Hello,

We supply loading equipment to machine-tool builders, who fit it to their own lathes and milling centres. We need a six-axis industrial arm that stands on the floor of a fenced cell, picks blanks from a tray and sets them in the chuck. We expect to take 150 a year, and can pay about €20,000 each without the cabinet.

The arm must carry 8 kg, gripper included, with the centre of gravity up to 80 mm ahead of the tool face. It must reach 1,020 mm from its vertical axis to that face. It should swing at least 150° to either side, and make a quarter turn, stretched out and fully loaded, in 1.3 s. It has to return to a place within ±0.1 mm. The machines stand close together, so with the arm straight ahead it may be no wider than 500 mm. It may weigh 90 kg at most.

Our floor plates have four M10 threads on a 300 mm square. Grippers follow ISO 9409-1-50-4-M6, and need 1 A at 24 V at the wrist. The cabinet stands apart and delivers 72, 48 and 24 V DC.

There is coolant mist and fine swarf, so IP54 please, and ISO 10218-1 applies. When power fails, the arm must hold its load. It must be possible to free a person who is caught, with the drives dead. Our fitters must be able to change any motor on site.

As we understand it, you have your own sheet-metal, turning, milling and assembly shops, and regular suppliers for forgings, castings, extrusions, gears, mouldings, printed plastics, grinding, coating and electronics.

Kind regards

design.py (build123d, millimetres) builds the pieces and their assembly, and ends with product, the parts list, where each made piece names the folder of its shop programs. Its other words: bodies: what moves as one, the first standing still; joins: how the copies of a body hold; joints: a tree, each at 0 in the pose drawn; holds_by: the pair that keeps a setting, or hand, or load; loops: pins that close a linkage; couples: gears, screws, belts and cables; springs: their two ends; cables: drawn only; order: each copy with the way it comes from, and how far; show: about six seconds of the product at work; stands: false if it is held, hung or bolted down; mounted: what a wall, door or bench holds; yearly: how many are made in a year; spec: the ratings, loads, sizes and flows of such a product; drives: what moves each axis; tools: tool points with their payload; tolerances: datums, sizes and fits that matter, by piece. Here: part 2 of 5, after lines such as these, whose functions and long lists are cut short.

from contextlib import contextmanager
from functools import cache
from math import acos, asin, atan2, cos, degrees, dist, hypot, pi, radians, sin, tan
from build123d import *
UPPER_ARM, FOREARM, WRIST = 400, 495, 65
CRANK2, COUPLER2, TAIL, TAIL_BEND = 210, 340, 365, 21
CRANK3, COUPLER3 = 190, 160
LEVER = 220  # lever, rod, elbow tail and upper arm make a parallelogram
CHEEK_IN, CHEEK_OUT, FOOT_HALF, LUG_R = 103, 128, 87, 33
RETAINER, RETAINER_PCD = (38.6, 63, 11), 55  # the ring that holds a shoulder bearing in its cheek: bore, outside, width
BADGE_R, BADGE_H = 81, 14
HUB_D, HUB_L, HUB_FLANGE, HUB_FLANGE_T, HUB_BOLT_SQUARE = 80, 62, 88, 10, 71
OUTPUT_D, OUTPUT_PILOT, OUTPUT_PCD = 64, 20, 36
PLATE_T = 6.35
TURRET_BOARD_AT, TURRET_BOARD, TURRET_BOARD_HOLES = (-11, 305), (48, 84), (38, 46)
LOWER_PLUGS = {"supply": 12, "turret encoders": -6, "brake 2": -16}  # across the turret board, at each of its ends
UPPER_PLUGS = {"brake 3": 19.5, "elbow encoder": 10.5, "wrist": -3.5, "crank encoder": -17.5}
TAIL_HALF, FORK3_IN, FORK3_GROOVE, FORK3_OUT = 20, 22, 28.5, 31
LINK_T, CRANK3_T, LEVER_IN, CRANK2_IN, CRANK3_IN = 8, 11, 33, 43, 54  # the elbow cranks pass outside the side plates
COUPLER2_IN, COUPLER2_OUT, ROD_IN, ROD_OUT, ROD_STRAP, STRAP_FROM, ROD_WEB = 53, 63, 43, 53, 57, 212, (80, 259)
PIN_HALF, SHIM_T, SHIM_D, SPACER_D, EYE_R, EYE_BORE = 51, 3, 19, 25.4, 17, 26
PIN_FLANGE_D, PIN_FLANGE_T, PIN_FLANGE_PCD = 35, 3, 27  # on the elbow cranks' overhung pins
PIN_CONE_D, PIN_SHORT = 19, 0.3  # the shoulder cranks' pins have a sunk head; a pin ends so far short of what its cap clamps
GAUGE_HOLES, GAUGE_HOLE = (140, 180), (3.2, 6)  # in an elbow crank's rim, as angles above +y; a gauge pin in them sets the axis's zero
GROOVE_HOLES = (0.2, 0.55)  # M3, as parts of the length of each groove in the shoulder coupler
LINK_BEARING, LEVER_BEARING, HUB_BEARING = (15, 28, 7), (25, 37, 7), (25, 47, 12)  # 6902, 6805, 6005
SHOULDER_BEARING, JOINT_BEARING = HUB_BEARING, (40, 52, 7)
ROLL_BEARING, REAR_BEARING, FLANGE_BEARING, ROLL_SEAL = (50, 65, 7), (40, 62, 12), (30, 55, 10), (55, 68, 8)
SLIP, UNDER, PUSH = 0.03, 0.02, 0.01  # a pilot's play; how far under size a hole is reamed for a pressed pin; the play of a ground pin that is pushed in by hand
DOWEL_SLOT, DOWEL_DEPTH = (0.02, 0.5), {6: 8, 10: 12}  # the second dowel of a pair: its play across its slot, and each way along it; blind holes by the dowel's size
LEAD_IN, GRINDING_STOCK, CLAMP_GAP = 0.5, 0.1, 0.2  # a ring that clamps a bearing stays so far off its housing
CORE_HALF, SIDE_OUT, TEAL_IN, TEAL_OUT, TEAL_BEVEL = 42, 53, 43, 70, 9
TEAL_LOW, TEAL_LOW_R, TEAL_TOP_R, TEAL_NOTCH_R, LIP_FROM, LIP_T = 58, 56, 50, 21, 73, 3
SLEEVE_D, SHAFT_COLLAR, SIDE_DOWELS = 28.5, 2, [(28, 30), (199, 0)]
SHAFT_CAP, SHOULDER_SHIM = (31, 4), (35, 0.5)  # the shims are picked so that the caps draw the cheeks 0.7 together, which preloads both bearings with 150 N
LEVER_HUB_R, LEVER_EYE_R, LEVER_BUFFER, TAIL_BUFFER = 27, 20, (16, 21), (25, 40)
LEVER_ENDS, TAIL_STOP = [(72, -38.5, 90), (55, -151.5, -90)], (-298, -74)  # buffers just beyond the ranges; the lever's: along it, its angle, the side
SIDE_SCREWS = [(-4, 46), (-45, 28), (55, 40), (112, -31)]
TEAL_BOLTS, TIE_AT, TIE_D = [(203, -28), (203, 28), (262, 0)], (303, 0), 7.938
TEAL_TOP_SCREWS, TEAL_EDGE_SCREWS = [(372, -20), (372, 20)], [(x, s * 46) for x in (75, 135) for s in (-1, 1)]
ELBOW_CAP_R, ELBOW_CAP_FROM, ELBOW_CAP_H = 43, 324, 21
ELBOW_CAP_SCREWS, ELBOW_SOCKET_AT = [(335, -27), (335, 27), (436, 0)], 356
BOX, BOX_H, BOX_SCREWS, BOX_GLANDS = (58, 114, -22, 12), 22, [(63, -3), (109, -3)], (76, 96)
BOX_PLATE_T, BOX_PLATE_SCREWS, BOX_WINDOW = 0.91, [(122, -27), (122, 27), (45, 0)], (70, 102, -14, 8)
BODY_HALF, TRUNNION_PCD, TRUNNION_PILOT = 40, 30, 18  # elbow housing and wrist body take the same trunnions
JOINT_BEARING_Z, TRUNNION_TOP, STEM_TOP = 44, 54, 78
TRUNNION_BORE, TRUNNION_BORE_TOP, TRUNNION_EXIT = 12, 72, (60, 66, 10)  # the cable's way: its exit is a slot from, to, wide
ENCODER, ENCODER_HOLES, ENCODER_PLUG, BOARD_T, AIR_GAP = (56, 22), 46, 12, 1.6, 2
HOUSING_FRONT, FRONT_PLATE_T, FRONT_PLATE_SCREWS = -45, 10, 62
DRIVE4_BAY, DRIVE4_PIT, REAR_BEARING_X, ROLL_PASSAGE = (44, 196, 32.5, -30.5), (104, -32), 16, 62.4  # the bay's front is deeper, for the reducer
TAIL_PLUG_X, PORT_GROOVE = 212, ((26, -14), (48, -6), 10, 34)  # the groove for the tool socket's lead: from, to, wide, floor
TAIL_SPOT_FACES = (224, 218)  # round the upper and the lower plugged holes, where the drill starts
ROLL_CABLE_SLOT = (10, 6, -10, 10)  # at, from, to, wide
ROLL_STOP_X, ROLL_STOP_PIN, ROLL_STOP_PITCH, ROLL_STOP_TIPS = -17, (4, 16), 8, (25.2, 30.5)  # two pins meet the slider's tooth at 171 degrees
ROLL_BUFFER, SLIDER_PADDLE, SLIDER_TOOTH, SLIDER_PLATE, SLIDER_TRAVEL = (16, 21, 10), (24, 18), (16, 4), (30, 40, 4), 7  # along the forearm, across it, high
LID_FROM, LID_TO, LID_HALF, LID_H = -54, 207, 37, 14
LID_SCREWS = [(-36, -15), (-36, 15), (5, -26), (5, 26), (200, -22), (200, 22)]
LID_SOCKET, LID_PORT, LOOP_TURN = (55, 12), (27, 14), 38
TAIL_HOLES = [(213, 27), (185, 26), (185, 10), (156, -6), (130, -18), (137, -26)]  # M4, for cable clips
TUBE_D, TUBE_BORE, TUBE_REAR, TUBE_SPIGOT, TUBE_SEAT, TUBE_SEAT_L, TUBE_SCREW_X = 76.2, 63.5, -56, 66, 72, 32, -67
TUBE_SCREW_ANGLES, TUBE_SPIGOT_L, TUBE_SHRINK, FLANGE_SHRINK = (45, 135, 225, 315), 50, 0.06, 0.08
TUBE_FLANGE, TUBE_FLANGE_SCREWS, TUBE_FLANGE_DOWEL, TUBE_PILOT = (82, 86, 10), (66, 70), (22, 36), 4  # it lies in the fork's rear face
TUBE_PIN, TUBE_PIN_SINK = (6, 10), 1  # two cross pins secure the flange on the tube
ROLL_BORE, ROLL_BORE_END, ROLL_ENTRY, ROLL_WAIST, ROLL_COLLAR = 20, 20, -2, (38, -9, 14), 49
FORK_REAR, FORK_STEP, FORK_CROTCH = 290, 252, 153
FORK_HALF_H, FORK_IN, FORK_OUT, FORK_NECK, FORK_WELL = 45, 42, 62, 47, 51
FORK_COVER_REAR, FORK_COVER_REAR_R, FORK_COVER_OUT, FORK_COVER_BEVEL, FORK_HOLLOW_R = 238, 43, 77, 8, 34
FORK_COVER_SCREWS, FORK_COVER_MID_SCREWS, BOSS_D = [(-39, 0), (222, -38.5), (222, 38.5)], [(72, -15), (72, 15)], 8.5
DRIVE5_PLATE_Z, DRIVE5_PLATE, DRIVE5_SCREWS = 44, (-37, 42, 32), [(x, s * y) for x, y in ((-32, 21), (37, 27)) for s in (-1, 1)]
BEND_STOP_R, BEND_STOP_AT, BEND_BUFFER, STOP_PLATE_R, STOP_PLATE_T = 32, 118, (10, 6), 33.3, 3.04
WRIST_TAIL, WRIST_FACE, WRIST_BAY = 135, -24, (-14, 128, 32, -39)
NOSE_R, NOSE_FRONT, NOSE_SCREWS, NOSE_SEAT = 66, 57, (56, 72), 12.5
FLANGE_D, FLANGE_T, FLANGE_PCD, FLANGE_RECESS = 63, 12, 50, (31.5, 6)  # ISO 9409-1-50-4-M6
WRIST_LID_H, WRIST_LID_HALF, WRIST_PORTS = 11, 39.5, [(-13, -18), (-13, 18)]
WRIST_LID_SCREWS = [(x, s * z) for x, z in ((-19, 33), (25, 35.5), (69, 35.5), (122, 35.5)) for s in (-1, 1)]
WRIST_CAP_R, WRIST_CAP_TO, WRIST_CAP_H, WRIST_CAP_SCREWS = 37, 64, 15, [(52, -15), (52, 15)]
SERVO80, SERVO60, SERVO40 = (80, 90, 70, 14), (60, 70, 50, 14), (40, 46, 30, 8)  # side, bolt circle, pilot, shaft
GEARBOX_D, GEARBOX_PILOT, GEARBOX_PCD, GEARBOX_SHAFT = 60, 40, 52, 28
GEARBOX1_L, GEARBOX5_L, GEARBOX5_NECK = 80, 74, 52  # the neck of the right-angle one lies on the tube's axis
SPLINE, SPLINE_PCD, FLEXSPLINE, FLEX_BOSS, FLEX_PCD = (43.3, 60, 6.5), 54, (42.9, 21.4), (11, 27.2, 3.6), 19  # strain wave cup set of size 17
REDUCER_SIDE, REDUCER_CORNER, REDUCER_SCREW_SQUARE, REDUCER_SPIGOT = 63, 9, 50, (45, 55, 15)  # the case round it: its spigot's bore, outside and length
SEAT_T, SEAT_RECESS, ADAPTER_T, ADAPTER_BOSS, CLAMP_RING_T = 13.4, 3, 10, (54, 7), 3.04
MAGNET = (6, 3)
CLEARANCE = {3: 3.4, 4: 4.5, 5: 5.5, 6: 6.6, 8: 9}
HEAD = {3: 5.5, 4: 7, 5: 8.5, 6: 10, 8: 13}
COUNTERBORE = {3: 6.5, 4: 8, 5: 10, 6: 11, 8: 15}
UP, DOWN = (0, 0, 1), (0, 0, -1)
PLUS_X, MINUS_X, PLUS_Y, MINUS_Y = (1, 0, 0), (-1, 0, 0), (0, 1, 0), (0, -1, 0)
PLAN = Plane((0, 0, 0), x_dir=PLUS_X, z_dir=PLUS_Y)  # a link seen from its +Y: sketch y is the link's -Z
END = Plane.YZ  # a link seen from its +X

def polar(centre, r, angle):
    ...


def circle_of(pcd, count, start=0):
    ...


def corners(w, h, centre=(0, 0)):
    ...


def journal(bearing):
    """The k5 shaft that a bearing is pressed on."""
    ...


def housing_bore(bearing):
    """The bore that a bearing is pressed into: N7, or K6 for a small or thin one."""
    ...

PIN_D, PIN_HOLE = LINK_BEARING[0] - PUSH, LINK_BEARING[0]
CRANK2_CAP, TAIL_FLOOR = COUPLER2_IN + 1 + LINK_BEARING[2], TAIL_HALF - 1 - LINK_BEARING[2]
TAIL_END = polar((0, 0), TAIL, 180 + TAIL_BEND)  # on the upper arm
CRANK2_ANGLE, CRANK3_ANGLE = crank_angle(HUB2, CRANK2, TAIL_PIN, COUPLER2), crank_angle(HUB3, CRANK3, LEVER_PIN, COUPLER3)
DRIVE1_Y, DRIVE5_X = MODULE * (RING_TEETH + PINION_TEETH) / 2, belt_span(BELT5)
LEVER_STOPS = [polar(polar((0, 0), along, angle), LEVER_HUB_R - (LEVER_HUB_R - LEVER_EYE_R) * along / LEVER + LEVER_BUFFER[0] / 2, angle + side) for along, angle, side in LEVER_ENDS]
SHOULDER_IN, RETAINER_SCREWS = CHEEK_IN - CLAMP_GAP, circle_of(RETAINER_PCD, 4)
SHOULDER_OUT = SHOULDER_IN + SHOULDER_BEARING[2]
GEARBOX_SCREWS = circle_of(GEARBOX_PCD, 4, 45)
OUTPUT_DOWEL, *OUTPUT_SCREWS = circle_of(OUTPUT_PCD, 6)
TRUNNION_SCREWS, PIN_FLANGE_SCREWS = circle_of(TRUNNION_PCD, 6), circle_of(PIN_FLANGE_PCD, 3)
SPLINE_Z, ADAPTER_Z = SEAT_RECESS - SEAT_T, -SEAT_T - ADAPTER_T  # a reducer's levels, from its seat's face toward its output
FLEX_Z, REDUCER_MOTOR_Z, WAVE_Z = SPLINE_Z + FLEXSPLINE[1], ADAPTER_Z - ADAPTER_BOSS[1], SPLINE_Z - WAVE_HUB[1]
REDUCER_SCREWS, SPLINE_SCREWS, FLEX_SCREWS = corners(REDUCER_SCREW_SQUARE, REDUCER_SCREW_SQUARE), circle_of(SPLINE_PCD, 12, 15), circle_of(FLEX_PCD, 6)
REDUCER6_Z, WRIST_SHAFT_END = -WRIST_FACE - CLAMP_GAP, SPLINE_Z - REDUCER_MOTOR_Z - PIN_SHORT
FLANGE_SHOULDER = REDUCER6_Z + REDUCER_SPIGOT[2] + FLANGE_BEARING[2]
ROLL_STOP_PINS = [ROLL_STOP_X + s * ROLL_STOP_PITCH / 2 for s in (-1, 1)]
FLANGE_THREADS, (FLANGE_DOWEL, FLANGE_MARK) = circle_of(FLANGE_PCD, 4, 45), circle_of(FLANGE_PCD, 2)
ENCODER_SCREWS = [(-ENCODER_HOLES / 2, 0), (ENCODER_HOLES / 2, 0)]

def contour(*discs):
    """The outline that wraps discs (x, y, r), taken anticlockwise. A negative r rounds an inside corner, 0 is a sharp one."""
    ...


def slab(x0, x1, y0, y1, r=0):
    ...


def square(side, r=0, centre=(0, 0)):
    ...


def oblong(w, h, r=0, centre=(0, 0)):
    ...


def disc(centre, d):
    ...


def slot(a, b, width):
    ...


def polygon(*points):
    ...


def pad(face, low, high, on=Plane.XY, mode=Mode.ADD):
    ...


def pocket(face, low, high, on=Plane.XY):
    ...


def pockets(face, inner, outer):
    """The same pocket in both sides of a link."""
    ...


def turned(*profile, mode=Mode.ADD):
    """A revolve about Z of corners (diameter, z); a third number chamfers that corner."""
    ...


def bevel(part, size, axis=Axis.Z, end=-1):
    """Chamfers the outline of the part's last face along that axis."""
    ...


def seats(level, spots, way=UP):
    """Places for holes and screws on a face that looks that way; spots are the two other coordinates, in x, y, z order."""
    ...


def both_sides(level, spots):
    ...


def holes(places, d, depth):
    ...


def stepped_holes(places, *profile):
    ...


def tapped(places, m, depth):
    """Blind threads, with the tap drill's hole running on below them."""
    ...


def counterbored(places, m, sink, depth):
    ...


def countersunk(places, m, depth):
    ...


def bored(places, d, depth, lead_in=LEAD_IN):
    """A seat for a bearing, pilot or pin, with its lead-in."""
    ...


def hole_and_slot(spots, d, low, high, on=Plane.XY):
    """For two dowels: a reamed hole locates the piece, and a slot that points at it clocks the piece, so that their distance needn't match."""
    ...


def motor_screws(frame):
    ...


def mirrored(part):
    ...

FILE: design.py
def make_cover_cap():
    with BuildPart() as cap:
        turned((2 * BADGE_R - 5, 0), (2 * BADGE_R, 0), (2 * BADGE_R, 4), (2 * BADGE_R - 22, BADGE_H), (0, BADGE_H), (0, BADGE_H - 2.5), (2 * BADGE_R - 24, BADGE_H - 2.5), (2 * BADGE_R - 5, 3))
    return cap.part


def make_guide_housing():
    """Carries the crank that faces a driven one; it has the outside of a crank gearbox."""
    d, nose, front, rear = HUB_D - SLIP, 6 - HUB_L, housing_bore(HUB_BEARING), housing_bore(LEVER_BEARING)
    with BuildPart() as housing:
        turned((front, nose, LEAD_IN), (d, nose, 1), (d, 0), (118, 0), (118, HUB_FLANGE_T), (rear, HUB_FLANGE_T, LEAD_IN), (rear, -3), (32.5, -3), (32.5, -6), (42, -6),
               (42, nose + 8 + HUB_BEARING[2]), (front, nose + 8 + HUB_BEARING[2]))
        pad(square(HUB_FLANGE, 12), nose, HUB_FLANGE_T, mode=Mode.INTERSECT)
        holes(seats(HUB_FLANGE_T, corners(HUB_BOLT_SQUARE, HUB_BOLT_SQUARE)), CLEARANCE[6], HUB_FLANGE_T)
        tapped(seats(HUB_FLANGE_T, ENCODER_SCREWS), 3, 8)
    return housing.part


def output_flange_holes():
    tapped(seats(-HUB_L, OUTPUT_SCREWS, DOWN), 6, 9.6)
    holes(seats(-HUB_L, [OUTPUT_DOWEL], DOWN), 6, 8)


def make_guide_spindle():
    face, top, d = -HUB_L, HUB_FLANGE_T + 3 - AIR_GAP, journal(HUB_BEARING)
    with BuildPart() as spindle:
        turned((0, face - 5), (OUTPUT_PILOT - SLIP, face - 5, LEAD_IN), (OUTPUT_PILOT - SLIP, face), (OUTPUT_D, face, LEAD_IN), (OUTPUT_D, face + 5), (46, face + 5), (46, face + 13.5), (31, face + 13.5), (31, face + 14),
               (d, face + 14), (d, 4), (23.9, 4), (23.9, 5.3), (d, 5.3), (d, top, 1), (0, top))
        output_flange_holes()
        holes(seats(top, [(0, 0)]), MAGNET[0] + 0.1, MAGNET[1])
    return spindle.part


# ================================================================ cranks, couplers, lever and rod
def crank(length, thick, *discs, pin_screws=()):
    with BuildPart() as plate:
        pad(contour(*discs), 0, thick)
        holes(seats(thick, [(0, 0)]), OUTPUT_PILOT, thick)
        holes(seats(thick, OUTPUT_SCREWS), CLEARANCE[6], thick)
        holes(seats(thick, [OUTPUT_DOWEL]), 6 - UNDER, thick)
        bored(seats(thick, [(length, 0)]) + seats(0, [(length, 0)], DOWN), PIN_HOLE, thick, 0.3)
        for x, y in pin_screws:
            holes(seats(thick, [(length + x, y)]), 4, thick)
    return plate.part


def make_shoulder_crank():
    """The left one, with its inner face on z = 0."""
    with BuildPart() as plate:
        add(crank(CRANK2, LINK_T, (0, 0, 42), (122, -38, 28), (CRANK2, 0, 20), (126, 21, -22)))
        bored(seats(0, [(CRANK2, 0)], DOWN), PIN_HOLE, LINK_T / 2, (PIN_CONE_D - PIN_HOLE) / 2)
    return plate.part


def make_shoulder_guide_crank():
    return mirrored(make_shoulder_crank())


def make_elbow_crank():
    hub = 39
    with BuildPart() as plate:
        add(crank(CRANK3, CRANK3_T, (0, 0, hub), (98, -21, -30), (CRANK3, 0, 18), (102, 22, 19), pin_screws=PIN_FLANGE_SCREWS))  # bent to pass the shoulder crank's hub and the shoulder sleeve
        holes([Rot(0, 0, a - CRANK3_ANGLE) * seats(hub, [(0, CRANK3_T / 2)], PLUS_X)[0] for a in GAUGE_HOLES], *GAUGE_HOLE)
    return plate.part


def make_crank_spacer():
    length = CHEEK_OUT - HUB_L - CRANK2_IN - LINK_T
    with BuildPart() as spacer:
        turned((0, -5), (OUTPUT_PILOT - SLIP, -5, LEAD_IN), (OUTPUT_PILOT - SLIP, 0), (48, 0, LEAD_IN), (48, length, LEAD_IN), (OUTPUT_PILOT, length, LEAD_IN), (OUTPUT_PILOT, length - 6), (0, length - 6))
        holes(seats(length, OUTPUT_SCREWS), CLEARANCE[6], length)
        holes(seats(length, [OUTPUT_DOWEL]), 6, length)
    return spacer.part


def eyes(spots, face, floor):
    """Seats for a link bearing in each side, on a shoulder."""
    bored(both_sides(face, spots), housing_bore(LINK_BEARING), face - floor)
    holes(seats(face, spots), EYE_BORE, 2 * face)


def make_shoulder_coupler():
    r, web = 20, -10
    with BuildPart() as coupler:
        pad(slot((0, 0), (COUPLER2, 0), 2 * r), -COUPLER2_OUT, COUPLER2_OUT)
        pocket(slab(-2 * r, COUPLER2 - 28, -COUPLER2_IN, COUPLER2_IN, 10), web, r, PLAN)
        pocket(contour((-2 * r, -COUPLER2_IN, 0), (26, 10 - COUPLER2_IN, 10), (50, -54, -10), (88, -34, 10), (205, -23, 10), (205, 23, 10), (88, 34, 10), (50, 54, -10),
                       (26, COUPLER2_IN - 10, 10), (-2 * r, COUPLER2_IN, 0)), -r, r, PLAN)
        pocket(slab(COUPLER2 - 62, COUPLER2 + 2 * r, -TAIL_HALF - 2, TAIL_HALF + 2, 10), -r, r, PLAN)
        for s in (-1, 1):
            groove = Edge.make_line((72, s * 53), (200, s * 47))
            pocket(slot(*[tuple(groove @ end)[:2] for end in (0, 1)], 13), -r, -r + 4, PLAN)
            holes(seats(4 - r, [tuple(groove @ t)[:2] for t in GROOVE_HOLES], MINUS_Y), 3, web + r - 4)
        eyes([(0, 0)], COUPLER2_OUT, COUPLER2_IN + 1)
        holes(both_sides(COUPLER2_OUT, [(COUPLER2, 0)]), 21, COUPLER2_OUT - PIN_HALF)
        bored(both_sides(PIN_HALF, [(COUPLER2, 0)]), PIN_HOLE, PIN_HALF)
    return coupler.part


def make_elbow_coupler():
    with BuildPart() as coupler:
        pad(slot((0, 0), (COUPLER3, 0), 2 * EYE_R + 2), -FORK3_OUT, FORK3_OUT)
        pocket(slab(24, COUPLER3 + 50, -FORK3_IN, FORK3_IN, 10), -EYE_R - 1, EYE_R + 1, PLAN)  # the upper arm's tail passes here
        pockets(slot((36, 0), (COUPLER3 - 36, 0), 13), FORK3_GROOVE, FORK3_OUT)
        eyes([(0, 0), (COUPLER3, 0)], FORK3_OUT, FORK3_IN + 1)
    return coupler.part


def make_lever_plate():
    with BuildPart() as plate:
        pad(contour((0, 0, LEVER_HUB_R), (LEVER, 0, LEVER_EYE_R)), 0, LINK_T)
        bored(seats(0, [(0, 0)], DOWN), housing_bore(LEVER_BEARING), LEVER_BEARING[2])
        holes(seats(LINK_T, [(0, 0)]), 33, LINK_T)
        bored(seats(LINK_T, [(LEVER, 0)]) + seats(0, [(LEVER, 0)], DOWN), PIN_HOLE, LINK_T, 0.3)
    return plate.part


def make_rod():
    with BuildPart() as rod:
        pad(slot((0, 0), (UPPER_ARM, 0), 2 * EYE_R), -ROD_OUT, ROD_OUT)
        pad(slot((STRAP_FROM, 0), (UPPER_ARM, 0), 2 * EYE_R), -ROD_STRAP, ROD_STRAP)
        pocket(slab(-50, UPPER_ARM + 50, -ROD_IN, ROD_IN), -EYE_R + 6, EYE_R, PLAN)
        for x, s in zip(ROD_WEB, (-1, 1)):  # the web ends in a blunt V
            notch = [(x + s * 200, ROD_IN, 0), (x + s * 26, ROD_IN - 10, 10), (x + s * 10, 8, 10), (x + s * 10, -8, 10), (x + s * 26, 10 - ROD_IN, 10), (x + s * 200, -ROD_IN, 0)]
            pocket(contour(*notch[::s]), -EYE_R, EYE_R, PLAN)
        eyes([(0, 0)], ROD_OUT, ROD_IN + 1)
        eyes([(UPPER_ARM, 0)], ROD_STRAP, ROD_IN + 1)
    return rod.part


def make_link_pin():
    """It is pushed in by hand, and its two caps clamp all that sits on it; the long lead-in picks up the spacers."""
    half = PIN_HALF - PIN_SHORT
    with BuildPart() as pin:
        turned((0, -half), (PIN_D, -half, 1.5), (PIN_D, half, 1.5), (0, half))
        tapped(both_sides(half, [(0, 0)]), 5, 11)
    return pin.part


def make_shoulder_crank_pin(stock=0):
    """It comes from between the cranks; a cap and its screw draw the cone into its seat, and clamp crank, spacer and bearing."""
    d, end = PIN_D + stock, CRANK2_CAP - PIN_SHORT
    with BuildPart() as pin:
        turned((5, CRANK2_IN), (PIN_CONE_D, CRANK2_IN), (d, CRANK2_IN + (PIN_CONE_D - d) / 2), (d, end, 1.5), (5, end))
    return pin.part


def make_elbow_crank_pin(stock=0):
    """It overhangs its crank."""
    d, inner, flange = PIN_D + stock, FORK3_IN + 1, CRANK3_IN - PIN_FLANGE_T
    with BuildPart() as pin:
        turned((0, inner), (d, inner, 0.8), (d, inner + LINK_BEARING[2]), (SHIM_D, inner + LINK_BEARING[2]), (SHIM_D, flange), (PIN_FLANGE_D, flange, 0.3), (PIN_FLANGE_D, CRANK3_IN), (d, CRANK3_IN),
               (d, CRANK3_IN + CRANK3_T, 0.8), (0, CRANK3_IN + CRANK3_T))
        holes(seats(CRANK3_IN, PIN_FLANGE_SCREWS), CLEARANCE[4], PIN_FLANGE_T)
    return pin.part


def make_end_disc():
    with BuildPart() as washer:
        turned((0, 0), (SHIM_D, 0), (SHIM_D, SHIM_T, 0.4), (0, SHIM_T))
        countersunk(seats(SHIM_T, [(0, 0)]), 5, SHIM_T)
    return washer.part


def make_rod_cap():
    """Clamps a bearing of the rod or the shoulder coupler on its pin, and shields it."""
    with BuildPart() as cap:
        turned((0, 0), (SHIM_D, 0), (SHIM_D, 0.5), (27, 0.5), (27, SHIM_T, 0.4), (0, SHIM_T))
        countersunk(seats(SHIM_T, [(0, 0)]), 5, SHIM_T)
    return cap.part


def spacer(length):
    """Its collar lies in the link's eye and keeps it near the middle until the pin comes; only its hub touches the bearing."""
    bore, relief = LINK_BEARING[0] + 0.2, 0.3
    with BuildPart() as ring:
        turned((bore, 0), (SHIM_D, 0), (SHIM_D, relief), (SPACER_D, relief), (SPACER_D, length - relief), (SHIM_D, length - relief), (SHIM_D, length), (bore, length))
    return ring.part


def make_pin_spacer():
    return spacer(SHIM_T)


def make_tail_spacer():
    """Lies between the two bearings of the upper arm's tail."""
    return spacer(2 * TAIL_FLOOR)


def make_coupler_spacer():
    """Lies between the two upper bearings of the elbow coupler."""
    return spacer(2 * (FORK3_IN + 1))


# ================================================================ upper arm
NOSE_OF_ARM = [(24, 72, -20), (-4, 47, 15)]  # the front edge rises into a bead before the shoulder


def make_arm_core():
    """The upper arm's middle; below the shoulder it runs on as the tail that the coupler pushes."""
    boss = LEVER_IN - SHAFT_COLLAR
    with BuildPart() as core:
        pad(contour((274, 5, 4), (172, 41, 10), *NOSE_OF_ARM, (-32, 62, -14), (-112, 20, 10), (-200, -25, 28), (*TAIL_END, 20), (-170, -102, -50), (0, -136, -100), (100, -32, 10), (232, -32, 10), (274, -6, 4)), -CORE_HALF, CORE_HALF)
        pockets(contour((0, 0, 32), (*polar((0, 0), 480, -150), 24), (*polar((0, 0), 480, -40), 24)), TAIL_HALF, CORE_HALF)  # the lever and its coupler swing here
        for step in (slab(-420, -116, -200, 60), slab(-120, -98, -60, -9)):  # the tail's sides; the second opens the upper well into the lever's swing
            pockets(step, TAIL_HALF, CORE_HALF)
        pad(disc((0, 0), 36), -boss, boss)
        pad(disc((0, 0), SLEEVE_D), -LEVER_IN, boss)  # on the left, the shaft's collar stands in for this
        for window in (contour((78, 33, 11), (56, 18, 11), (146, -25, 11), (178, -25, 11), (174, 33, 11)), slot((228, -10), (228, 4), 40)):
            pocket(window, -CORE_HALF, CORE_HALF)
        for well in (contour((-98, -9, 17), (-194, -24, 17), (-178, -31, 11)), slot((-226, -48), (-262, -74), 26)):
            pockets(well, 2.5, CORE_HALF)
        for spot in LEVER_STOPS:  # each buffer lies more than half in the wall, and stands out by 4
            pockets(disc(spot, LEVER_BUFFER[0] + 0.1), TAIL_HALF, CORE_HALF)
        pocket(disc(TAIL_STOP, TAIL_BUFFER[0] + 0.1), -TAIL_HALF, TAIL_HALF)  # this one meets the coupler's web as the arm leans back
        bored(seats(boss, [(0, 0)]), SHOULDER_BEARING[0], boss + LEVER_IN)
        eyes([TAIL_END], TAIL_HALF, TAIL_FLOOR)
        tapped(both_sides(CORE_HALF, SIDE_SCREWS + TEAL_BOLTS), 6, 13)
        holes(both_sides(CORE_HALF, SIDE_DOWELS), 6 - UNDER, DOWEL_DEPTH[6])
    return core.part


def make_left_side_plate():
    thick, top_r = SIDE_OUT - CORE_HALF, TEAL_TOP_R - LIP_T - 0.3
    with BuildPart() as plate:
        pad(contour((UPPER_ARM, 0, top_r), *NOSE_OF_ARM, (0, 0, 60), (46, -71.6, -20)), CORE_HALF, SIDE_OUT)
        bored(seats(SIDE_OUT, [(0, 0)]), SLEEVE_D + 0.5, thick)
        hole_and_slot(SIDE_DOWELS, 6, CORE_HALF, SIDE_OUT)
        bored(seats(SIDE_OUT, [(UPPER_ARM, 0)]), housing_bore(JOINT_BEARING), SIDE_OUT - JOINT_BEARING_Z)
        holes(seats(SIDE_OUT, [(UPPER_ARM, 0)]), 48, thick)
        countersunk(seats(SIDE_OUT, SIDE_SCREWS), 6, thick)
        holes(seats(SIDE_OUT, TEAL_BOLTS), CLEARANCE[6], thick)
        holes(seats(SIDE_OUT, [TIE_AT]), CLEARANCE[4], thick)
        holes(seats(SIDE_OUT, TEAL_TOP_SCREWS + TEAL_EDGE_SCREWS), 4, thick)
        for well in (contour((82, -3, 12), (178, -20, 12), (178, 24, 12), (82, 24, 12)), slab(214, 250, -36, 36, 10), slab(314, 360, -34, 34, 10)):
            pocket(well, CORE_HALF + 3, SIDE_OUT)
    return plate.part


def make_right_side_plate():
    return mirrored(make_left_side_plate())


def edge_recesses(spots, ways, floor, top):
    """Screw recesses that run out through a cover's bevel."""
    for spot, way in zip(spots, ways):
        pocket(slot(spot, polar(spot, 20, way), COUNTERBORE[4] + 0.4), floor, top)

def arm_side(wired):
    """A teal side of the upper arm: it closes the elbow bearing and wraps the side plate's edge."""
    ends = lambda inset: contour((TEAL_LOW, 0, TEAL_LOW_R - inset), (UPPER_ARM, 0, TEAL_TOP_R - inset))
    with BuildPart() as side:
        pad(ends(0), TEAL_IN, TEAL_OUT)
        bevel(side, TEAL_BEVEL)
        pocket(ends(LIP_T), TEAL_IN, SIDE_OUT)
        pocket(slab(0, LIP_FROM, -60, 60), TEAL_IN, SIDE_OUT)
        pocket(contour((TEAL_LOW, 0, 42), (307, -31, 8), (307, 31, 8)), TEAL_OUT - BOX_PLATE_T, TEAL_OUT)
        pocket(disc((0, 0), 2 * TEAL_NOTCH_R), TEAL_IN, TEAL_OUT)
        foot = [(122, 28, -7), (TEAL_LOW + 14, 0, 20), (122, -28, -7)] if wired else [(TEAL_LOW + 14, 0, 38)]  # the junction plate's threads stay in solid metal
        pocket(contour(*foot, (180, -26, 10), (203, -29, -9), (226, -26, 10), (350, -25, 10), (372, -21, -7), (UPPER_ARM, 0, 27), (372, 21, -7), (350, 25, 10), (226, 26, 10), (203, 29, -9), (180, 26, 10)),
               SIDE_OUT, TEAL_OUT - 6)  # hollow for the cables
        for spot, d in ((TEAL_BOLTS[2], 17), (TIE_AT, 14)):
            pad(disc(spot, d), SIDE_OUT, TEAL_OUT - 2)
        counterbored(seats(TEAL_OUT, TEAL_BOLTS), 6, 9, TEAL_OUT - SIDE_OUT)
        counterbored(seats(TEAL_OUT, TEAL_TOP_SCREWS + [TIE_AT]), 4, 7, TEAL_OUT - SIDE_OUT)
        edge_recesses(TEAL_EDGE_SCREWS, [90 if y > 0 else -90 for _, y in TEAL_EDGE_SCREWS], TEAL_OUT - 11, TEAL_OUT)
        holes(seats(TEAL_OUT, TEAL_EDGE_SCREWS), CLEARANCE[4], TEAL_OUT - SIDE_OUT)
        if wired:
            holes(seats(TEAL_OUT, [(UPPER_ARM, 0)]), 20, 6)
            for window in (slab(*BOX_WINDOW, 5), slab(330, 362, -16, 16, 5)):
                pocket(window, SIDE_OUT, TEAL_OUT)
            holes(seats(TEAL_OUT, BOX_SCREWS + [(UPPER_ARM + y, x) for x, y in ENCODER_SCREWS]), 3, 6)
            tapped(seats(TEAL_OUT, ELBOW_CAP_SCREWS[2:] + BOX_PLATE_SCREWS), 3, 8)
            holes(seats(TEAL_OUT, ELBOW_CAP_SCREWS[:2]), 3, 6)
    return side.part


def make_left_arm_side():
    return arm_side(wired=False)


def make_right_arm_side():
    return mirrored(arm_side(wired=True))


def make_shoulder_shaft(stock=0):
    """Its middle is shrunk into the warmed arm core, up to the collar."""
    half, collar = SHOULDER_OUT - PIN_SHORT, LEVER_IN - SHAFT_COLLAR
    d, seat = SHOULDER_BEARING[0] - PUSH + stock, SHOULDER_BEARING[0] + SLIP + stock
    long_end = [(seat, -half, 1)] if stock else [(d, -half, 1), (d, 1 - LEVER_IN), (seat, 1 - LEVER_IN)]  # only the grinder makes this step
    with BuildPart() as shaft:
        turned((0, -half), *long_end, (seat, collar), (SLEEVE_D, collar), (SLEEVE_D, LEVER_IN), (d, LEVER_IN), (d, half, 1), (0, half))
        tapped(both_sides(half, [(0, 0)]), 5, 14)
    return shaft.part


def make_shoulder_sleeve():
    """Lies between the lever's bearing and the shim of the cheek's, and passes the cap's pull on."""
    inner, outer, bore = LEVER_IN + LEVER_BEARING[2], SHOULDER_IN - SHOULDER_SHIM[1], SHOULDER_BEARING[0] + 0.1
    with BuildPart() as sleeve:
        turned((bore, inner), (SLEEVE_D, inner, 0.3), (SLEEVE_D, SIDE_OUT + 0.1), (38, SIDE_OUT + 0.1, LEAD_IN), (38, outer, 1.5), (bore, outer, LEAD_IN))
    return sleeve.part


def make_shaft_cap():
    """Clamps a shoulder bearing's inner ring, shim, sleeve and lever bearing against the arm."""
    d, thick = SHAFT_CAP
    with BuildPart() as cap:
        turned((0, 0), (d, 0), (d, thick, LEAD_IN), (0, thick))
        countersunk(seats(thick, [(0, 0)]), 5, thick)
    return cap.part


def make_retainer():
    """Four screws through the cheek draw it against the shoulder bearing's outer ring, which lies on z = 0; its narrow gap to the sleeve keeps dirt out."""
    bore, d, thick = RETAINER
    with BuildPart() as ring:
        turned((bore, 1.5), (41.6, 0), (d, 0, LEAD_IN), (d, thick, 1), (bore, thick, LEAD_IN))
        holes(seats(thick, RETAINER_SCREWS), 4, thick)
    return ring.part


def make_tie_bar():
    with BuildPart() as bar:
        turned((0, -CORE_HALF), (TIE_D, -CORE_HALF, 0.3), (TIE_D, CORE_HALF, 0.3), (0, CORE_HALF))
        tapped(both_sides(CORE_HALF, [(0, 0)]), 4, 11)
    return bar.part


def trunnion(top, stock, hollow):
    """Bolts to the side of the elbow housing or wrist body and runs in the bearing there."""
    d, collar, pilot = journal(JOINT_BEARING) + stock, JOINT_BEARING_Z + JOINT_BEARING[2], TRUNNION_PILOT - SLIP
    with BuildPart() as hub:
        turned((0, BODY_HALF - 3), (pilot, BODY_HALF - 3, LEAD_IN), (pilot, BODY_HALF), (d, BODY_HALF, LEAD_IN), (d, collar), (43.5, collar), (43.5, TRUNNION_TOP), (pilot, TRUNNION_TOP), (pilot, top, LEAD_IN), (0, top))
        holes(seats(TRUNNION_TOP, TRUNNION_SCREWS), CLEARANCE[4], TRUNNION_TOP - BODY_HALF)
        if hollow:
            low, high, wide = TRUNNION_EXIT
            holes(seats(BODY_HALF - 3, [(0, 0)], DOWN), TRUNNION_BORE, TRUNNION_BORE_TOP - BODY_HALF + 3)
            pocket(slot((0, low), (0, high), wide), 0, pilot, END)  # the cable leaves here, under the magnet
            holes(seats(top, [(0, 0)]), MAGNET[0] + 0.1, MAGNET[1])
    return hub.part


def make_trunnion(stock=0):
    return trunnion(TRUNNION_TOP + 4, stock, hollow=False)


def make_encoder_trunnion(stock=0):
    return trunnion(STEM_TOP, stock, hollow=True)


def cap_shell(outline, height, edge, wall=2.5):
    """outline(inset) gives the cap's plan."""
    with BuildPart() as room:
        pad(outline(wall), 0, height - wall)
        bevel(room, edge - 1.4)
    with BuildPart() as shell:
        pad(outline(0), 0, height)
        bevel(shell, edge)
        add(room.part, mode=Mode.SUBTRACT)
    return shell.part


def make_elbow_cap():
    """Covers the elbow's encoder; drawn for the right side, with its Y turned over."""
    r, x0 = ELBOW_CAP_R, ELBOW_CAP_FROM + 12
    with BuildPart() as cap:
        add(cap_shell(lambda i: contour((UPPER_ARM, 0, r - i), (x0, r - 12, 12 - i), (x0, 12 - r, 12 - i)), ELBOW_CAP_H, 6))
        for spot in ELBOW_CAP_SCREWS:
            pad(disc(spot, 10), 0, ELBOW_CAP_H - 5)
            pad(disc(spot, 9), 0, ELBOW_CAP_H - (1 if spot[1] else 5))
        pad(disc((ELBOW_SOCKET_AT, -9), 18), r - 5, r + 1, PLAN)
        holes(seats(r + 1, [(ELBOW_SOCKET_AT, 9)], PLUS_Y), 12.3, 7)
        counterbored(seats(ELBOW_CAP_H, ELBOW_CAP_SCREWS), 3, ELBOW_CAP_H - 12, ELBOW_CAP_H)
    return cap.part


def make_junction_plate():
    """Lies in the right teal side's panel, under the junction box; drawn with its Y turned over."""
    x0, x1, y0, y1 = BOX_WINDOW
    with BuildPart() as plate:
        pad(contour((TEAL_LOW + 4, 0, 33), (128, -25, 8), (128, 25, 8)), 0, BOX_PLATE_T)
        pocket(slab(x0 - 1, x1 + 1, -y1 - 1, 1 - y0, 6), 0, BOX_PLATE_T)
        holes(seats(BOX_PLATE_T, [(x, -y) for x, y in BOX_PLATE_SCREWS + BOX_SCREWS]), CLEARANCE[3], BOX_PLATE_T)
    return plate.part


def make_junction_box():
    """The turret's two cables enter the upper arm here; drawn for the right side, with its Y turned over."""
    x0, x1, y0, y1 = BOX
    with BuildPart() as box:
        pad(slab(x0, x1, -y1, -y0, 4), 0, BOX_H)
        bevel(box, 1.5)
        pocket(slab(x0 + 9, x1 - 9, 2.5 - y1, -y0 - 3, 0.8), 0, BOX_H - 2.5)
        holes(seats(-y0, [(x, BOX_H / 2) for x in BOX_GLANDS], PLUS_Y), 12.3, 4)
        counterbored(seats(BOX_H, [(x, -y) for x, y in BOX_SCREWS]), 3, BOX_H - 15, BOX_H)
    return box.part


# ================================================================ forearm
def make_elbow_housing():
    h, (x0, x1, half, floor) = BODY_HALF, DRIVE4_BAY
    front = seats(HOUSING_FRONT, [(0, 0)], MINUS_X)
    with BuildPart() as housing:
        pad(contour((HOUSING_FRONT, -h, 0), (70, 10 - h, 10), (LEVER - 8, 17 - h, 10), (LEVER, 0, 23), (LEVER - 8, h - 10, 10), (HOUSING_FRONT, h, 0)), -h, h)
        pad(disc((LEVER, 0), 24), -h - 1, h + 1)
        bored(seats(h + 1, [(LEVER, 0)]) + seats(-h - 1, [(LEVER, 0)], DOWN), PIN_HOLE, h + 1)
        pocket(slab(x0, x1, -half, half, 10), floor, h, PLAN)
        pocket(slab(x0, DRIVE4_PIT[0], -half, half, 6.5), DRIVE4_PIT[1], h, PLAN)
        for s in (-1, 1):  # the corners are relieved for the reducer's face
            pocket(slot((x0 + 5.7, s * (half - 3.5)), (x0 + 16, s * (half - 6.6)), 13), DRIVE4_PIT[1], h, PLAN)
        bored(front, housing_bore(ROLL_BEARING), ROLL_BEARING[2])
        holes(front, ROLL_PASSAGE, REAR_BEARING_X - 1 - HOUSING_FRONT)
        holes(front, housing_bore(REAR_BEARING), REAR_BEARING_X + REAR_BEARING[2] + 1 - HOUSING_FRONT)
        holes(front, REDUCER_SPIGOT[1], x0 - HOUSING_FRONT)  # bored with the bearings' seats, so that the reducer stands in line
        tapped(seats(x0, REDUCER_SCREWS, PLUS_X), 4, 12.8)
        for level, row in zip(TAIL_SPOT_FACES, ([spot for spot in REDUCER_SCREWS if s * spot[0] > 0] for s in (1, -1))):
            holes(seats(LEVER + 23, row, PLUS_X), COUNTERBORE[6], LEVER + 23 - level)
        holes(seats(LEVER + 23, REDUCER_SCREWS, PLUS_X), 8, LEVER + 23 - TAIL_PLUG_X)  # a T-handle key of 3 x 200 reaches the reducer's screws through the tail
        holes(seats(TAIL_PLUG_X, REDUCER_SCREWS, PLUS_X), 6, TAIL_PLUG_X - x1 + 2)
        at, z0, z1, wide = ROLL_CABLE_SLOT
        pocket(slot((at, z0), (at, z1), wide), 0, h, PLAN)
        pocket(slot(*PORT_GROOVE[:3]), PORT_GROOVE[3], h, PLAN)
        long, wide = SLIDER_PADDLE  # the stop's slider and its two buffers lie here
        pocket(oblong(long, wide + 2 * ROLL_BUFFER[1], 3.5, (ROLL_STOP_X, 0)), h - ROLL_BUFFER[2], h, PLAN)
        pocket(oblong(long, wide + 10, 3.5, (ROLL_STOP_X, 0)), 0, h, PLAN)
        tapped(seats(HOUSING_FRONT, corners(FRONT_PLATE_SCREWS, FRONT_PLATE_SCREWS), MINUS_X), 5, 12)
        bored(both_sides(h, [(0, 0)]), TRUNNION_PILOT, 4)
        holes(both_sides(h, TRUNNION_SCREWS), 4, 14)
        tapped(both_sides(h, TAIL_HOLES), 4, 4.5)
        tapped(seats(h, LID_SCREWS, PLUS_Y), 3, 7)
    return housing.part


def make_stop_slider():
    """The stop of axis 4. The roll shaft's pins push its tooth against a buffer, which takes 6 J at 50 N m."""
    (long, wide, thick), paddle = SLIDER_PLATE, ROLL_STOP_TIPS[1] + 0.8 - BODY_HALF
    with BuildPart() as slider:
        pad(oblong(long, wide, 7), 0, thick)
        pad(oblong(SLIDER_PADDLE[0] - 0.4, SLIDER_PADDLE[1], 1), paddle, 0)
        pad(oblong(*SLIDER_TOOTH, 0.5), ROLL_STOP_TIPS[0] - BODY_HALF, paddle)
    return slider.part


def make_front_plate():
    """Holds the roll bearing in the elbow housing and carries its seal."""
    with BuildPart() as plate:
        pad(square(2 * BODY_HALF, 3), 0, FRONT_PLATE_T)
        bevel(plate, 2)
        bored(seats(FRONT_PLATE_T, [(0, 0)]), *ROLL_SEAL[1:])
        holes(seats(FRONT_PLATE_T, [(0, 0)]), 61, FRONT_PLATE_T)
        countersunk(seats(FRONT_PLATE_T, corners(FRONT_PLATE_SCREWS, FRONT_PLATE_SCREWS)), 5, FRONT_PLATE_T)
    return plate.part


def flexspline_pilot(face, way):
    """The end of a reducer's output, as corners from its face in to the axis; the flexspline's bore sits on it."""
    d, tip = FLEX_BOSS[0] - SLIP, face + way * (FLEX_BOSS[2] - 0.1)
    return [(d, face), (d, tip, LEAD_IN), (0, tip)]


def make_roll_shaft():
    """Drawn along the forearm's X, with its x on the forearm's Y. The wrist's cable winds round its waist and enters by the cross hole."""
    nose, seat, end = TUBE_REAR - TUBE_SPIGOT_L, HOUSING_FRONT + ROLL_BEARING[2], DRIVE4_BAY[0] - FLEX_Z
    front, rear, spigot = journal(ROLL_BEARING), journal(REAR_BEARING), TUBE_SPIGOT + TUBE_SHRINK
    (waist, x0, x1), shoulder, hub = ROLL_WAIST, 46, REAR_BEARING_X + REAR_BEARING[2] + 1
    with BuildPart() as shaft:
        turned((48, nose, 1), (spigot, nose, LEAD_IN), (spigot, TUBE_REAR), (ROLL_SEAL[0], TUBE_REAR), (ROLL_SEAL[0], HOUSING_FRONT, 0.8), (front, HOUSING_FRONT), (front, seat),
               (47, seat), (47, seat + 2.15), (front, seat + 2.15), (front, seat + 6), (ROLL_COLLAR, seat + 8), (ROLL_COLLAR, x0), (waist, x0), (waist, x1), (shoulder, x1), (shoulder, REAR_BEARING_X),
               (rear, REAR_BEARING_X), (rear, hub, LEAD_IN), (waist, hub), (waist, end, LEAD_IN), *flexspline_pilot(end, 1), (0, ROLL_BORE_END), (ROLL_BORE, ROLL_BORE_END),
               (ROLL_BORE, TUBE_REAR - 6), (44, TUBE_REAR - 6), (44, nose + 28), (48, nose + 26))
        tapped(seats(end, FLEX_SCREWS), 3, 7)
        holes(seats(waist / 2, [(0, ROLL_ENTRY)], PLUS_X), 13, waist / 2 - 5)
        holes(seats(-ROLL_COLLAR / 2, [(0, x) for x in ROLL_STOP_PINS], MINUS_X), ROLL_STOP_PIN[0] - UNDER, ROLL_COLLAR / 2 - 5)
        holes(tube_screw_seats(spigot), 5, 13)
    return shaft.part


def tube_screw_seats(d):
    return [Rot(0, 0, a) * seats(d / 2, [(0, TUBE_SCREW_X)], PLUS_X)[0] for a in TUBE_SCREW_ANGLES]


def tube_pin_seats(face):
    """On the sides of the tube's flange, whose front face lies at that level."""
    half, spots = TUBE_FLANGE[1] / 2, [(0, face + TUBE_SEAT_L / 2)]
    return seats(half, spots, PLUS_Y) + seats(-half, spots, MINUS_Y)


def make_tube():
    """Drawn along the forearm's X, with its x on the forearm's Y. It is shrunk onto the roll shaft up to its inner step; its front end centres the fork."""
    shoulder, seat, pilot, step = FORK_REAR - FOREARM, TUBE_SEAT + FLANGE_SHRINK, TUBE_SEAT - SLIP, TUBE_REAR - TUBE_SPIGOT_L
    face = shoulder - TUBE_SEAT_L
    with BuildPart() as tube:
        turned((TUBE_BORE, face - TUBE_PILOT), (pilot, face - TUBE_PILOT, LEAD_IN), (pilot, face), (seat, face + 1), (seat, shoulder), (TUBE_D, shoulder), (TUBE_D, TUBE_REAR, LEAD_IN),
               (TUBE_SPIGOT, TUBE_REAR, LEAD_IN), (TUBE_SPIGOT, step), (TUBE_BORE, step))
        countersunk(tube_screw_seats(TUBE_D), 5, 7)
        holes(tube_pin_seats(face), TUBE_PIN[0] - UNDER, TUBE_SEAT / 2)
    return tube.part


def make_tube_flange():
    """Shrunk onto the tube and pinned, for good. The fork is bolted to it and covers the pins."""
    with BuildPart() as flange:
        pad(oblong(*TUBE_FLANGE), 0, TUBE_SEAT_L)
        bored(seats(TUBE_SEAT_L, [(0, 0)]), TUBE_SEAT, TUBE_SEAT_L)
        counterbored(seats(TUBE_SEAT_L, corners(*TUBE_FLANGE_SCREWS)), 6, 6.5, TUBE_SEAT_L)
        holes(seats(0, [TUBE_FLANGE_DOWEL], DOWN), 6, 8)
        holes(tube_pin_seats(0), TUBE_PIN[0] - UNDER, TUBE_SEAT / 2)
    return flange.part


def make_elbow_lid():
    """Drawn in plan: its y is the forearm's -Z."""
    h = LID_HALF
    with BuildPart() as lid:
        pad(contour((LID_FROM + h, 0, h), (LID_TO - 12, 12 - h, 12), (LID_TO - 12, h - 12, 12)), 0, LID_H)
        bevel(lid, 7)
        pocket(slab(14, LID_TO - 16, 9 - h, h - 9, 7), 0, LID_H - 5)
        pocket(slab(2, 30, -18, 18, 7), 0, LID_H - 5)
        pocket(oblong(SLIDER_PLATE[0] + 1, SLIDER_PLATE[1] + 2 * SLIDER_TRAVEL, 7, (ROLL_STOP_X, 0)), 0, SLIDER_PLATE[2] + 0.2)  # holds the stop's slider down
        counterbored(seats(LID_H, LID_SCREWS), 3, LID_H - 6, LID_H)
        holes(seats(LID_H, [(LID_SOCKET[0], -LID_SOCKET[1])]), 12, 5)  # M12 x 1
        holes(seats(LID_H, [(LID_PORT[0], -LID_PORT[1])]), 8, 5)  # M8 x 1
    return lid.part


# ================================================================ fork and wrist
def fork_hollow():
    return slot((0, 0), (FORK_STEP - 6 - FORK_HOLLOW_R, 0), 2 * FORK_HOLLOW_R)


def make_fork():
    h, (x0, x1, half) = FORK_HALF_H, DRIVE5_PLATE
    floor, (high, wide, r) = FORK_REAR - TUBE_SEAT_L, TUBE_FLANGE
    with BuildPart() as fork:
        pad(contour((0, 0, h), (FORK_REAR, -h, 0), (FORK_REAR, h, 0)), -FORK_OUT, FORK_OUT)
        for s in (-1, 1):
            pocket(slab(FORK_STEP, FORK_REAR + 20, *sorted((s * FORK_NECK, s * (FORK_OUT + 20))), 10), -h, h, PLAN)
        pocket(slab(-80, FORK_CROTCH, -FORK_IN, FORK_IN, 10), -h, h, PLAN)
        pockets(fork_hollow(), FORK_WELL, FORK_OUT)
        pockets(slab(84, FORK_CROTCH - 8, -30, 30, 7), FORK_IN + 4, FORK_OUT)
        for spot in FORK_COVER_MID_SCREWS:
            pad(disc(spot, BOSS_D), FORK_WELL, FORK_OUT)
        pocket(slab(DRIVE5_X + x0 - 4, DRIVE5_X + x1 + 2, -half - 1, half + 1, 7), DRIVE5_PLATE_Z, FORK_OUT)  # a lever in the gap at the plate's front tightens the belt
        pocket(slot((DRIVE5_X - 1, 0), (DRIVE5_X + 1, 0), GEARBOX_D + 2), -FORK_OUT, FORK_OUT)
        pocket(slab(DRIVE5_X, DRIVE5_X + GEARBOX5_NECK + 5, -22, 22, 10), -FORK_OUT, FORK_OUT)  # for the gearbox's neck and the cables
        pocket(oblong(high + 0.6, wide + 0.6, r), floor, FORK_REAR, END)  # for the tube's flange
        bored(seats(floor, [(0, 0)], PLUS_X), TUBE_SEAT, TUBE_PILOT + 0.5)
        holes(seats(floor, [(0, 0)], PLUS_X), 62, floor - DRIVE5_X - GEARBOX5_NECK + 7)
        tapped(seats(floor, corners(*TUBE_FLANGE_SCREWS), PLUS_X), 6, 16)
        holes(seats(floor, [TUBE_FLANGE_DOWEL], PLUS_X), 6 - UNDER, 7)
        bored(both_sides(FORK_WELL, [(0, 0)]), housing_bore(JOINT_BEARING), FORK_WELL - JOINT_BEARING_Z)
        holes(seats(FORK_OUT, [(0, 0)]), 48, 2 * FORK_OUT)
        tapped(seats(DRIVE5_PLATE_Z, [(DRIVE5_X + x, y) for x, y in DRIVE5_SCREWS]), 4, 9)
        holes(seats(-FORK_WELL, [(BEND_STOP_R, 0)], DOWN), 6 - UNDER, FORK_WELL - FORK_IN)
        tapped(both_sides(FORK_OUT, FORK_COVER_SCREWS) + seats(FORK_OUT, FORK_COVER_MID_SCREWS), 4, 11.5)
    return fork.part


def make_bend_drive_plate():
    """Holds the gearbox of axis 5."""
    x0, x1, half = DRIVE5_PLATE
    with BuildPart() as plate:
        pad(slab(x0, x1, -half, half, 7), 0, PLATE_T)
        holes(seats(PLATE_T, [(0, 0)]), GEARBOX_PILOT + 0.4, PLATE_T)
        countersunk(seats(PLATE_T, GEARBOX_SCREWS), 4, PLATE_T)
        for x, y in DRIVE5_SCREWS:
            pocket(slot((x - (2 if x > 0 else -2), y), (2 * x, y), CLEARANCE[4]), 0, PLATE_T)
    return plate.part


def make_bend_stop_plate():
    """Lies on the wrist's right trunnion."""
    edge, far = BEND_STOP_AT + degrees(asin(BEND_BUFFER[0] / 2 / BEND_STOP_R)), 2 * STOP_PLATE_R
    with BuildPart() as plate:
        pad(disc((0, 0), 2 * STOP_PLATE_R), 0, STOP_PLATE_T)
        pocket(polygon((0, 0), polar((0, 0), far, -edge), (far, -far), (far, far), polar((0, 0), far, edge)), 0, STOP_PLATE_T)
        pad(disc((0, 0), 43), 0, STOP_PLATE_T)
        holes(seats(STOP_PLATE_T, [(0, 0)]), TRUNNION_PILOT + 0.3, STOP_PLATE_T)
        countersunk(seats(STOP_PLATE_T, TRUNNION_SCREWS), 4, STOP_PLATE_T)
    return plate.part


def fork_cover(encoder):
    top, deep = FORK_COVER_OUT, FORK_COVER_OUT - FORK_OUT
    with BuildPart() as cover:
        pad(contour((0, 0, FORK_HALF_H + 1), (FORK_COVER_REAR, 0, FORK_COVER_REAR_R)), FORK_OUT, top)
        bevel(cover, FORK_COVER_BEVEL)
        pocket(contour((FORK_COVER_REAR, 0, 32), (92, 25, 8), (92, -25, 8)), top - 1, top)
        pocket(fork_hollow(), FORK_OUT, top - 3.5)
        edge_recesses(FORK_COVER_SCREWS, (180, -90, 90), FORK_OUT + 5, top)
        holes(seats(top, FORK_COVER_SCREWS), CLEARANCE[4], deep)
        if encoder:
            holes(seats(top, [(0, 0)]), 20, 4)
            holes(seats(top, [(40, 0)]), 12, 4)
            for spot in ENCODER_SCREWS:
                pad(disc(spot, BOSS_D), top - 8, top - 1)
            holes(seats(top, ENCODER_SCREWS), 3, 8)
            holes(seats(top, WRIST_CAP_SCREWS), CLEARANCE[3], 4)
        else:
            for spot in FORK_COVER_MID_SCREWS:
                pad(disc(spot, BOSS_D), FORK_OUT, top - 1)
            countersunk(seats(top, FORK_COVER_MID_SCREWS), 4, deep)
    return cover.part


def make_left_fork_cover():
    return fork_cover(encoder=False)


def make_right_fork_cover():
    return mirrored(fork_cover(encoder=True))


def make_wrist_cap():
    """Covers the encoder of axis 5."""
    x1 = WRIST_CAP_TO - 10
    with BuildPart() as cap:
        add(cap_shell(lambda i: contour((0, 0, WRIST_CAP_R - i), (x1, -17, 10 - i), (x1, 17, 10 - i)), WRIST_CAP_H, 5))
        for spot in WRIST_CAP_SCREWS:
            pad(disc(spot, 8), 0, WRIST_CAP_H - 1)
        holes(seats(0, WRIST_CAP_SCREWS, DOWN), 2.3, 9)
        pad(slab(1 - WRIST_CAP_R, 5 - WRIST_CAP_R, -6, 6, 1), 0, WRIST_CAP_H - 5)
        holes(seats(WRIST_CAP_H, FORK_COVER_SCREWS[:1]), COUNTERBORE[4] + 0.4, WRIST_CAP_H)  # a groove lets the cover's front screw by
    return cap.part


def make_wrist_body():
    h, (x0, x1, half, floor) = FORK_HALF_H, WRIST_BAY
    with BuildPart() as body:
        pad(contour((WRIST_FACE, -h, 0), (WRIST_TAIL - 6, 6 - h, 6), (WRIST_TAIL, h, 0), (WRIST_FACE, h, 0)), -BODY_HALF, BODY_HALF)
        pocket(slab(x0, x1, -half, half, 10), floor, h, PLAN)
        pocket(square(REDUCER_SIDE + 1, REDUCER_CORNER), WRIST_FACE, x0 + 10, END)  # the drive of axis 6 goes in here
        tapped(seats(WRIST_FACE, corners(NOSE_SCREWS[1], NOSE_SCREWS[0]), MINUS_X), 5, 9)
        bored(both_sides(BODY_HALF, [(0, 0)]), TRUNNION_PILOT, BODY_HALF - half + 1)
        holes(both_sides(BODY_HALF, TRUNNION_SCREWS), 4, BODY_HALF - half + 3)
        tapped(seats(h, WRIST_LID_SCREWS, PLUS_Y), 3, 8)
    return body.part


def make_wrist_nose():
    """A ball about the wrist centre, cut to the body's section. It is drawn along axis 6, with its x on the forearm's Y."""
    back, well = -WRIST_FACE, WRIST - FLANGE_T - 1
    with BuildPart() as nose:
        Sphere(NOSE_R)
        pad(slab(-FORK_HALF_H, FORK_HALF_H, -BODY_HALF, BODY_HALF), back, NOSE_FRONT, mode=Mode.INTERSECT)
        holes(seats(NOSE_FRONT, [(0, 0)]), FLANGE_D + 1, NOSE_FRONT - well)  # the flange's back lies in this
        bored(seats(back, [(0, 0)], DOWN), FLANGE_BEARING[1], FLANGE_SHOULDER - back)  # the reducer's spigot follows the bearing in, and clamps its split outer ring
        holes(seats(NOSE_FRONT, [(0, 0)]), 46, NOSE_FRONT)
        tapped(seats(back, REDUCER_SCREWS, DOWN), 4, 12.8)
        counterbored(seats(NOSE_FRONT, corners(NOSE_SCREWS[1], NOSE_SCREWS[0])), 5, NOSE_FRONT - back - NOSE_SEAT, NOSE_FRONT)
    return nose.part


def make_tool_flange(stock=0):
    """ISO 9409-1-50-4-M6; its x is the forearm's Y. The flexspline is bolted to its hub, and is greased through the screw in its middle."""
    back, seat, end, d = WRIST - FLANGE_T, FLANGE_SHOULDER, REDUCER6_Z + FLEX_Z, journal(FLANGE_BEARING) + stock
    groove, (recess, deep) = seat - FLANGE_BEARING[2], FLANGE_RECESS
    with BuildPart() as flange:
        turned(*flexspline_pilot(end, -1)[::-1], (d, end, LEAD_IN), (d, groove - 1.6), (28.6, groove - 1.6), (28.6, groove), (d, groove), (d, seat), (37, seat), (37, back), (FLANGE_D, back),
               (FLANGE_D, WRIST, 0.8), (recess, WRIST, LEAD_IN), (recess, WRIST - deep), (0, WRIST - deep))
        stepped_holes(seats(WRIST - deep, [(0, 0)]), (2.24 * 5, 0), (5, -3.1), (5, -14), (4.2, -14), (4.2, -30))
        tapped(seats(end, FLEX_SCREWS, DOWN), 3, 7)
        tapped(seats(WRIST, FLANGE_THREADS), 6, 8)
        holes(seats(WRIST, [FLANGE_DOWEL]), 6, 7)
        holes(seats(WRIST, [FLANGE_MARK]), 5.5, 6)  # too small for a tool's pin, so that a tool fits one way only
    return flange.part


def make_reducer_seat():
    """Carries the circular spline of axis 4 or 6, in line with its spigot."""
    bore, d, long = REDUCER_SPIGOT
    with BuildPart() as seat:
        pad(square(REDUCER_SIDE, REDUCER_CORNER), -SEAT_T, 0)
        turned((0, 0), (d - SLIP, 0), (d - SLIP, long, LEAD_IN), (0, long))
        holes(seats(long, [(0, 0)]), bore, long + SEAT_T)
        bored(seats(-SEAT_T, [(0, 0)], DOWN), SPLINE[1], SEAT_RECESS, 0.3)
        tapped(seats(SPLINE_Z, SPLINE_SCREWS, DOWN), 3, 6.5)
        holes(seats(0, REDUCER_SCREWS), CLEARANCE[4], SEAT_T)
    return seat.part


def make_motor_adapter():
    """Centres a wrist motor on the circular spline."""
    with BuildPart() as adapter:
        pad(square(REDUCER_SIDE, REDUCER_CORNER), ADAPTER_Z, -SEAT_T)
        turned((0, REDUCER_MOTOR_Z), (ADAPTER_BOSS[0], REDUCER_MOTOR_Z, LEAD_IN), (ADAPTER_BOSS[0], ADAPTER_Z), (0, ADAPTER_Z))
        bored(seats(-SEAT_T, [(0, 0)]), SPLINE[1], 7, 0.3)
        bored(seats(REDUCER_MOTOR_Z, [(0, 0)], DOWN), SERVO40[2] + SLIP, ADAPTER_T + ADAPTER_BOSS[1])
        holes(seats(REDUCER_MOTOR_Z, motor_screws(SERVO40), DOWN), 4, ADAPTER_T + ADAPTER_BOSS[1])
        holes(seats(-SEAT_T, REDUCER_SCREWS), CLEARANCE[4], ADAPTER_T)
    return adapter.part


def make_clamp_ring():
    """Spreads six screws' load over a flexspline's boss."""
    with BuildPart() as ring:
        pad(disc((0, 0), FLEX_BOSS[1]), 0, CLAMP_RING_T)
        holes(seats(CLAMP_RING_T, [(0, 0)]), 8, CLAMP_RING_T)
        holes(seats(CLAMP_RING_T, FLEX_SCREWS), CLEARANCE[3], CLAMP_RING_T)
    return ring.part

def make_wrist_lid():
    """Drawn in plan: its y is the forearm's -Z."""
    h, x0 = WRIST_LID_HALF, -47
    with BuildPart() as lid:
        pad(contour((x0 + h, 0, h), (WRIST_TAIL - 11, 10 - h, 10), (WRIST_TAIL - 11, h - 10, 10)), 0, WRIST_LID_H)
        bevel(lid, 8)
        pocket(slab(-20, WRIST_TAIL - 14, -28, 28, 7), 0, WRIST_LID_H - 4)
        counterbored(seats(WRIST_LID_H, WRIST_LID_SCREWS), 3, WRIST_LID_H - 3.5, WRIST_LID_H)
        holes(seats(WRIST_LID_H, WRIST_PORTS), 8, 4)  # M8 x 1
        holes(seats(WRIST_LID_H, [(x + 15, y) for x, y in WRIST_PORTS]), 3.5, 2.5)  # for the dust caps' tethers
    return lid.part


# ================================================================ circuit boards
def make_encoder_board():
    """Its sensor hangs under its middle, over a magnet."""
    with BuildPart() as board:
        pad(slab(-ENCODER[0] / 2, ENCODER[0] / 2, -ENCODER[1] / 2, ENCODER[1] / 2, 6), 0, BOARD_T)
        holes(seats(BOARD_T, ENCODER_SCREWS), 3.2, BOARD_T)
    return board.part


def make_turret_board():
    """Shares out the signal cable: brakes and their release, encoders, and the supplies of wrist and tool."""
    with BuildPart() as board:
        pad(slab(-TURRET_BOARD[0] / 2, TURRET_BOARD[0] / 2, -TURRET_BOARD[1] / 2, TURRET_BOARD[1] / 2, 3), 0, BOARD_T)
        holes(seats(BOARD_T, corners(*TURRET_BOARD_HOLES)), 3.2, BOARD_T)
        supply, wrist, inset = LOWER_PLUGS["supply"], UPPER_PLUGS["wrist"], TURRET_BOARD[1] / 2 - 5.15
        holes(seats(BOARD_T, [(x + s * half, y) for x, half, y in ((supply, 5.35, inset), (wrist, 2.35, -inset)) for s in (-1, 1)]), 3, BOARD_T)  # for the pegs of the Micro-Fit sockets
    return board.part


# ================================================================ bought pieces
def hexagon(across):
    return polygon(*circle_of(across / cos(pi / 6), 6))


@cache
def cap_screw(m, length):
    with BuildPart() as screw:
        turned((0, -length), (m, -length, 0.1 * m), (m, 0), (HEAD[m], 0), (HEAD[m], m, 0.1 * m), (0, m))
        pocket(hexagon({3: 2.5, 4: 3, 5: 4, 6: 5, 8: 6}[m]), 0.45 * m, m)
    return screw.part


@cache
def sunk_screw(m, length):
    with BuildPart() as screw:
        turned((0, -length), (m, -length, 0.1 * m), (m, -0.62 * m), (2.24 * m, 0), (0, 0))
        pocket(hexagon({4: 2.5, 5: 3, 6: 4, 8: 5}[m]), -0.44 * m, 0)
    return screw.part


def make_button_screw():
    with BuildPart() as screw:
        turned((0, -6), (3, -6, 0.3), (3, 0), (5.7, 0), (5.7, 0.3), (4.4, 1.2), (2.6, 1.65), (0, 1.65))
        pocket(hexagon(2), 0.6, 1.65)
    return screw.part
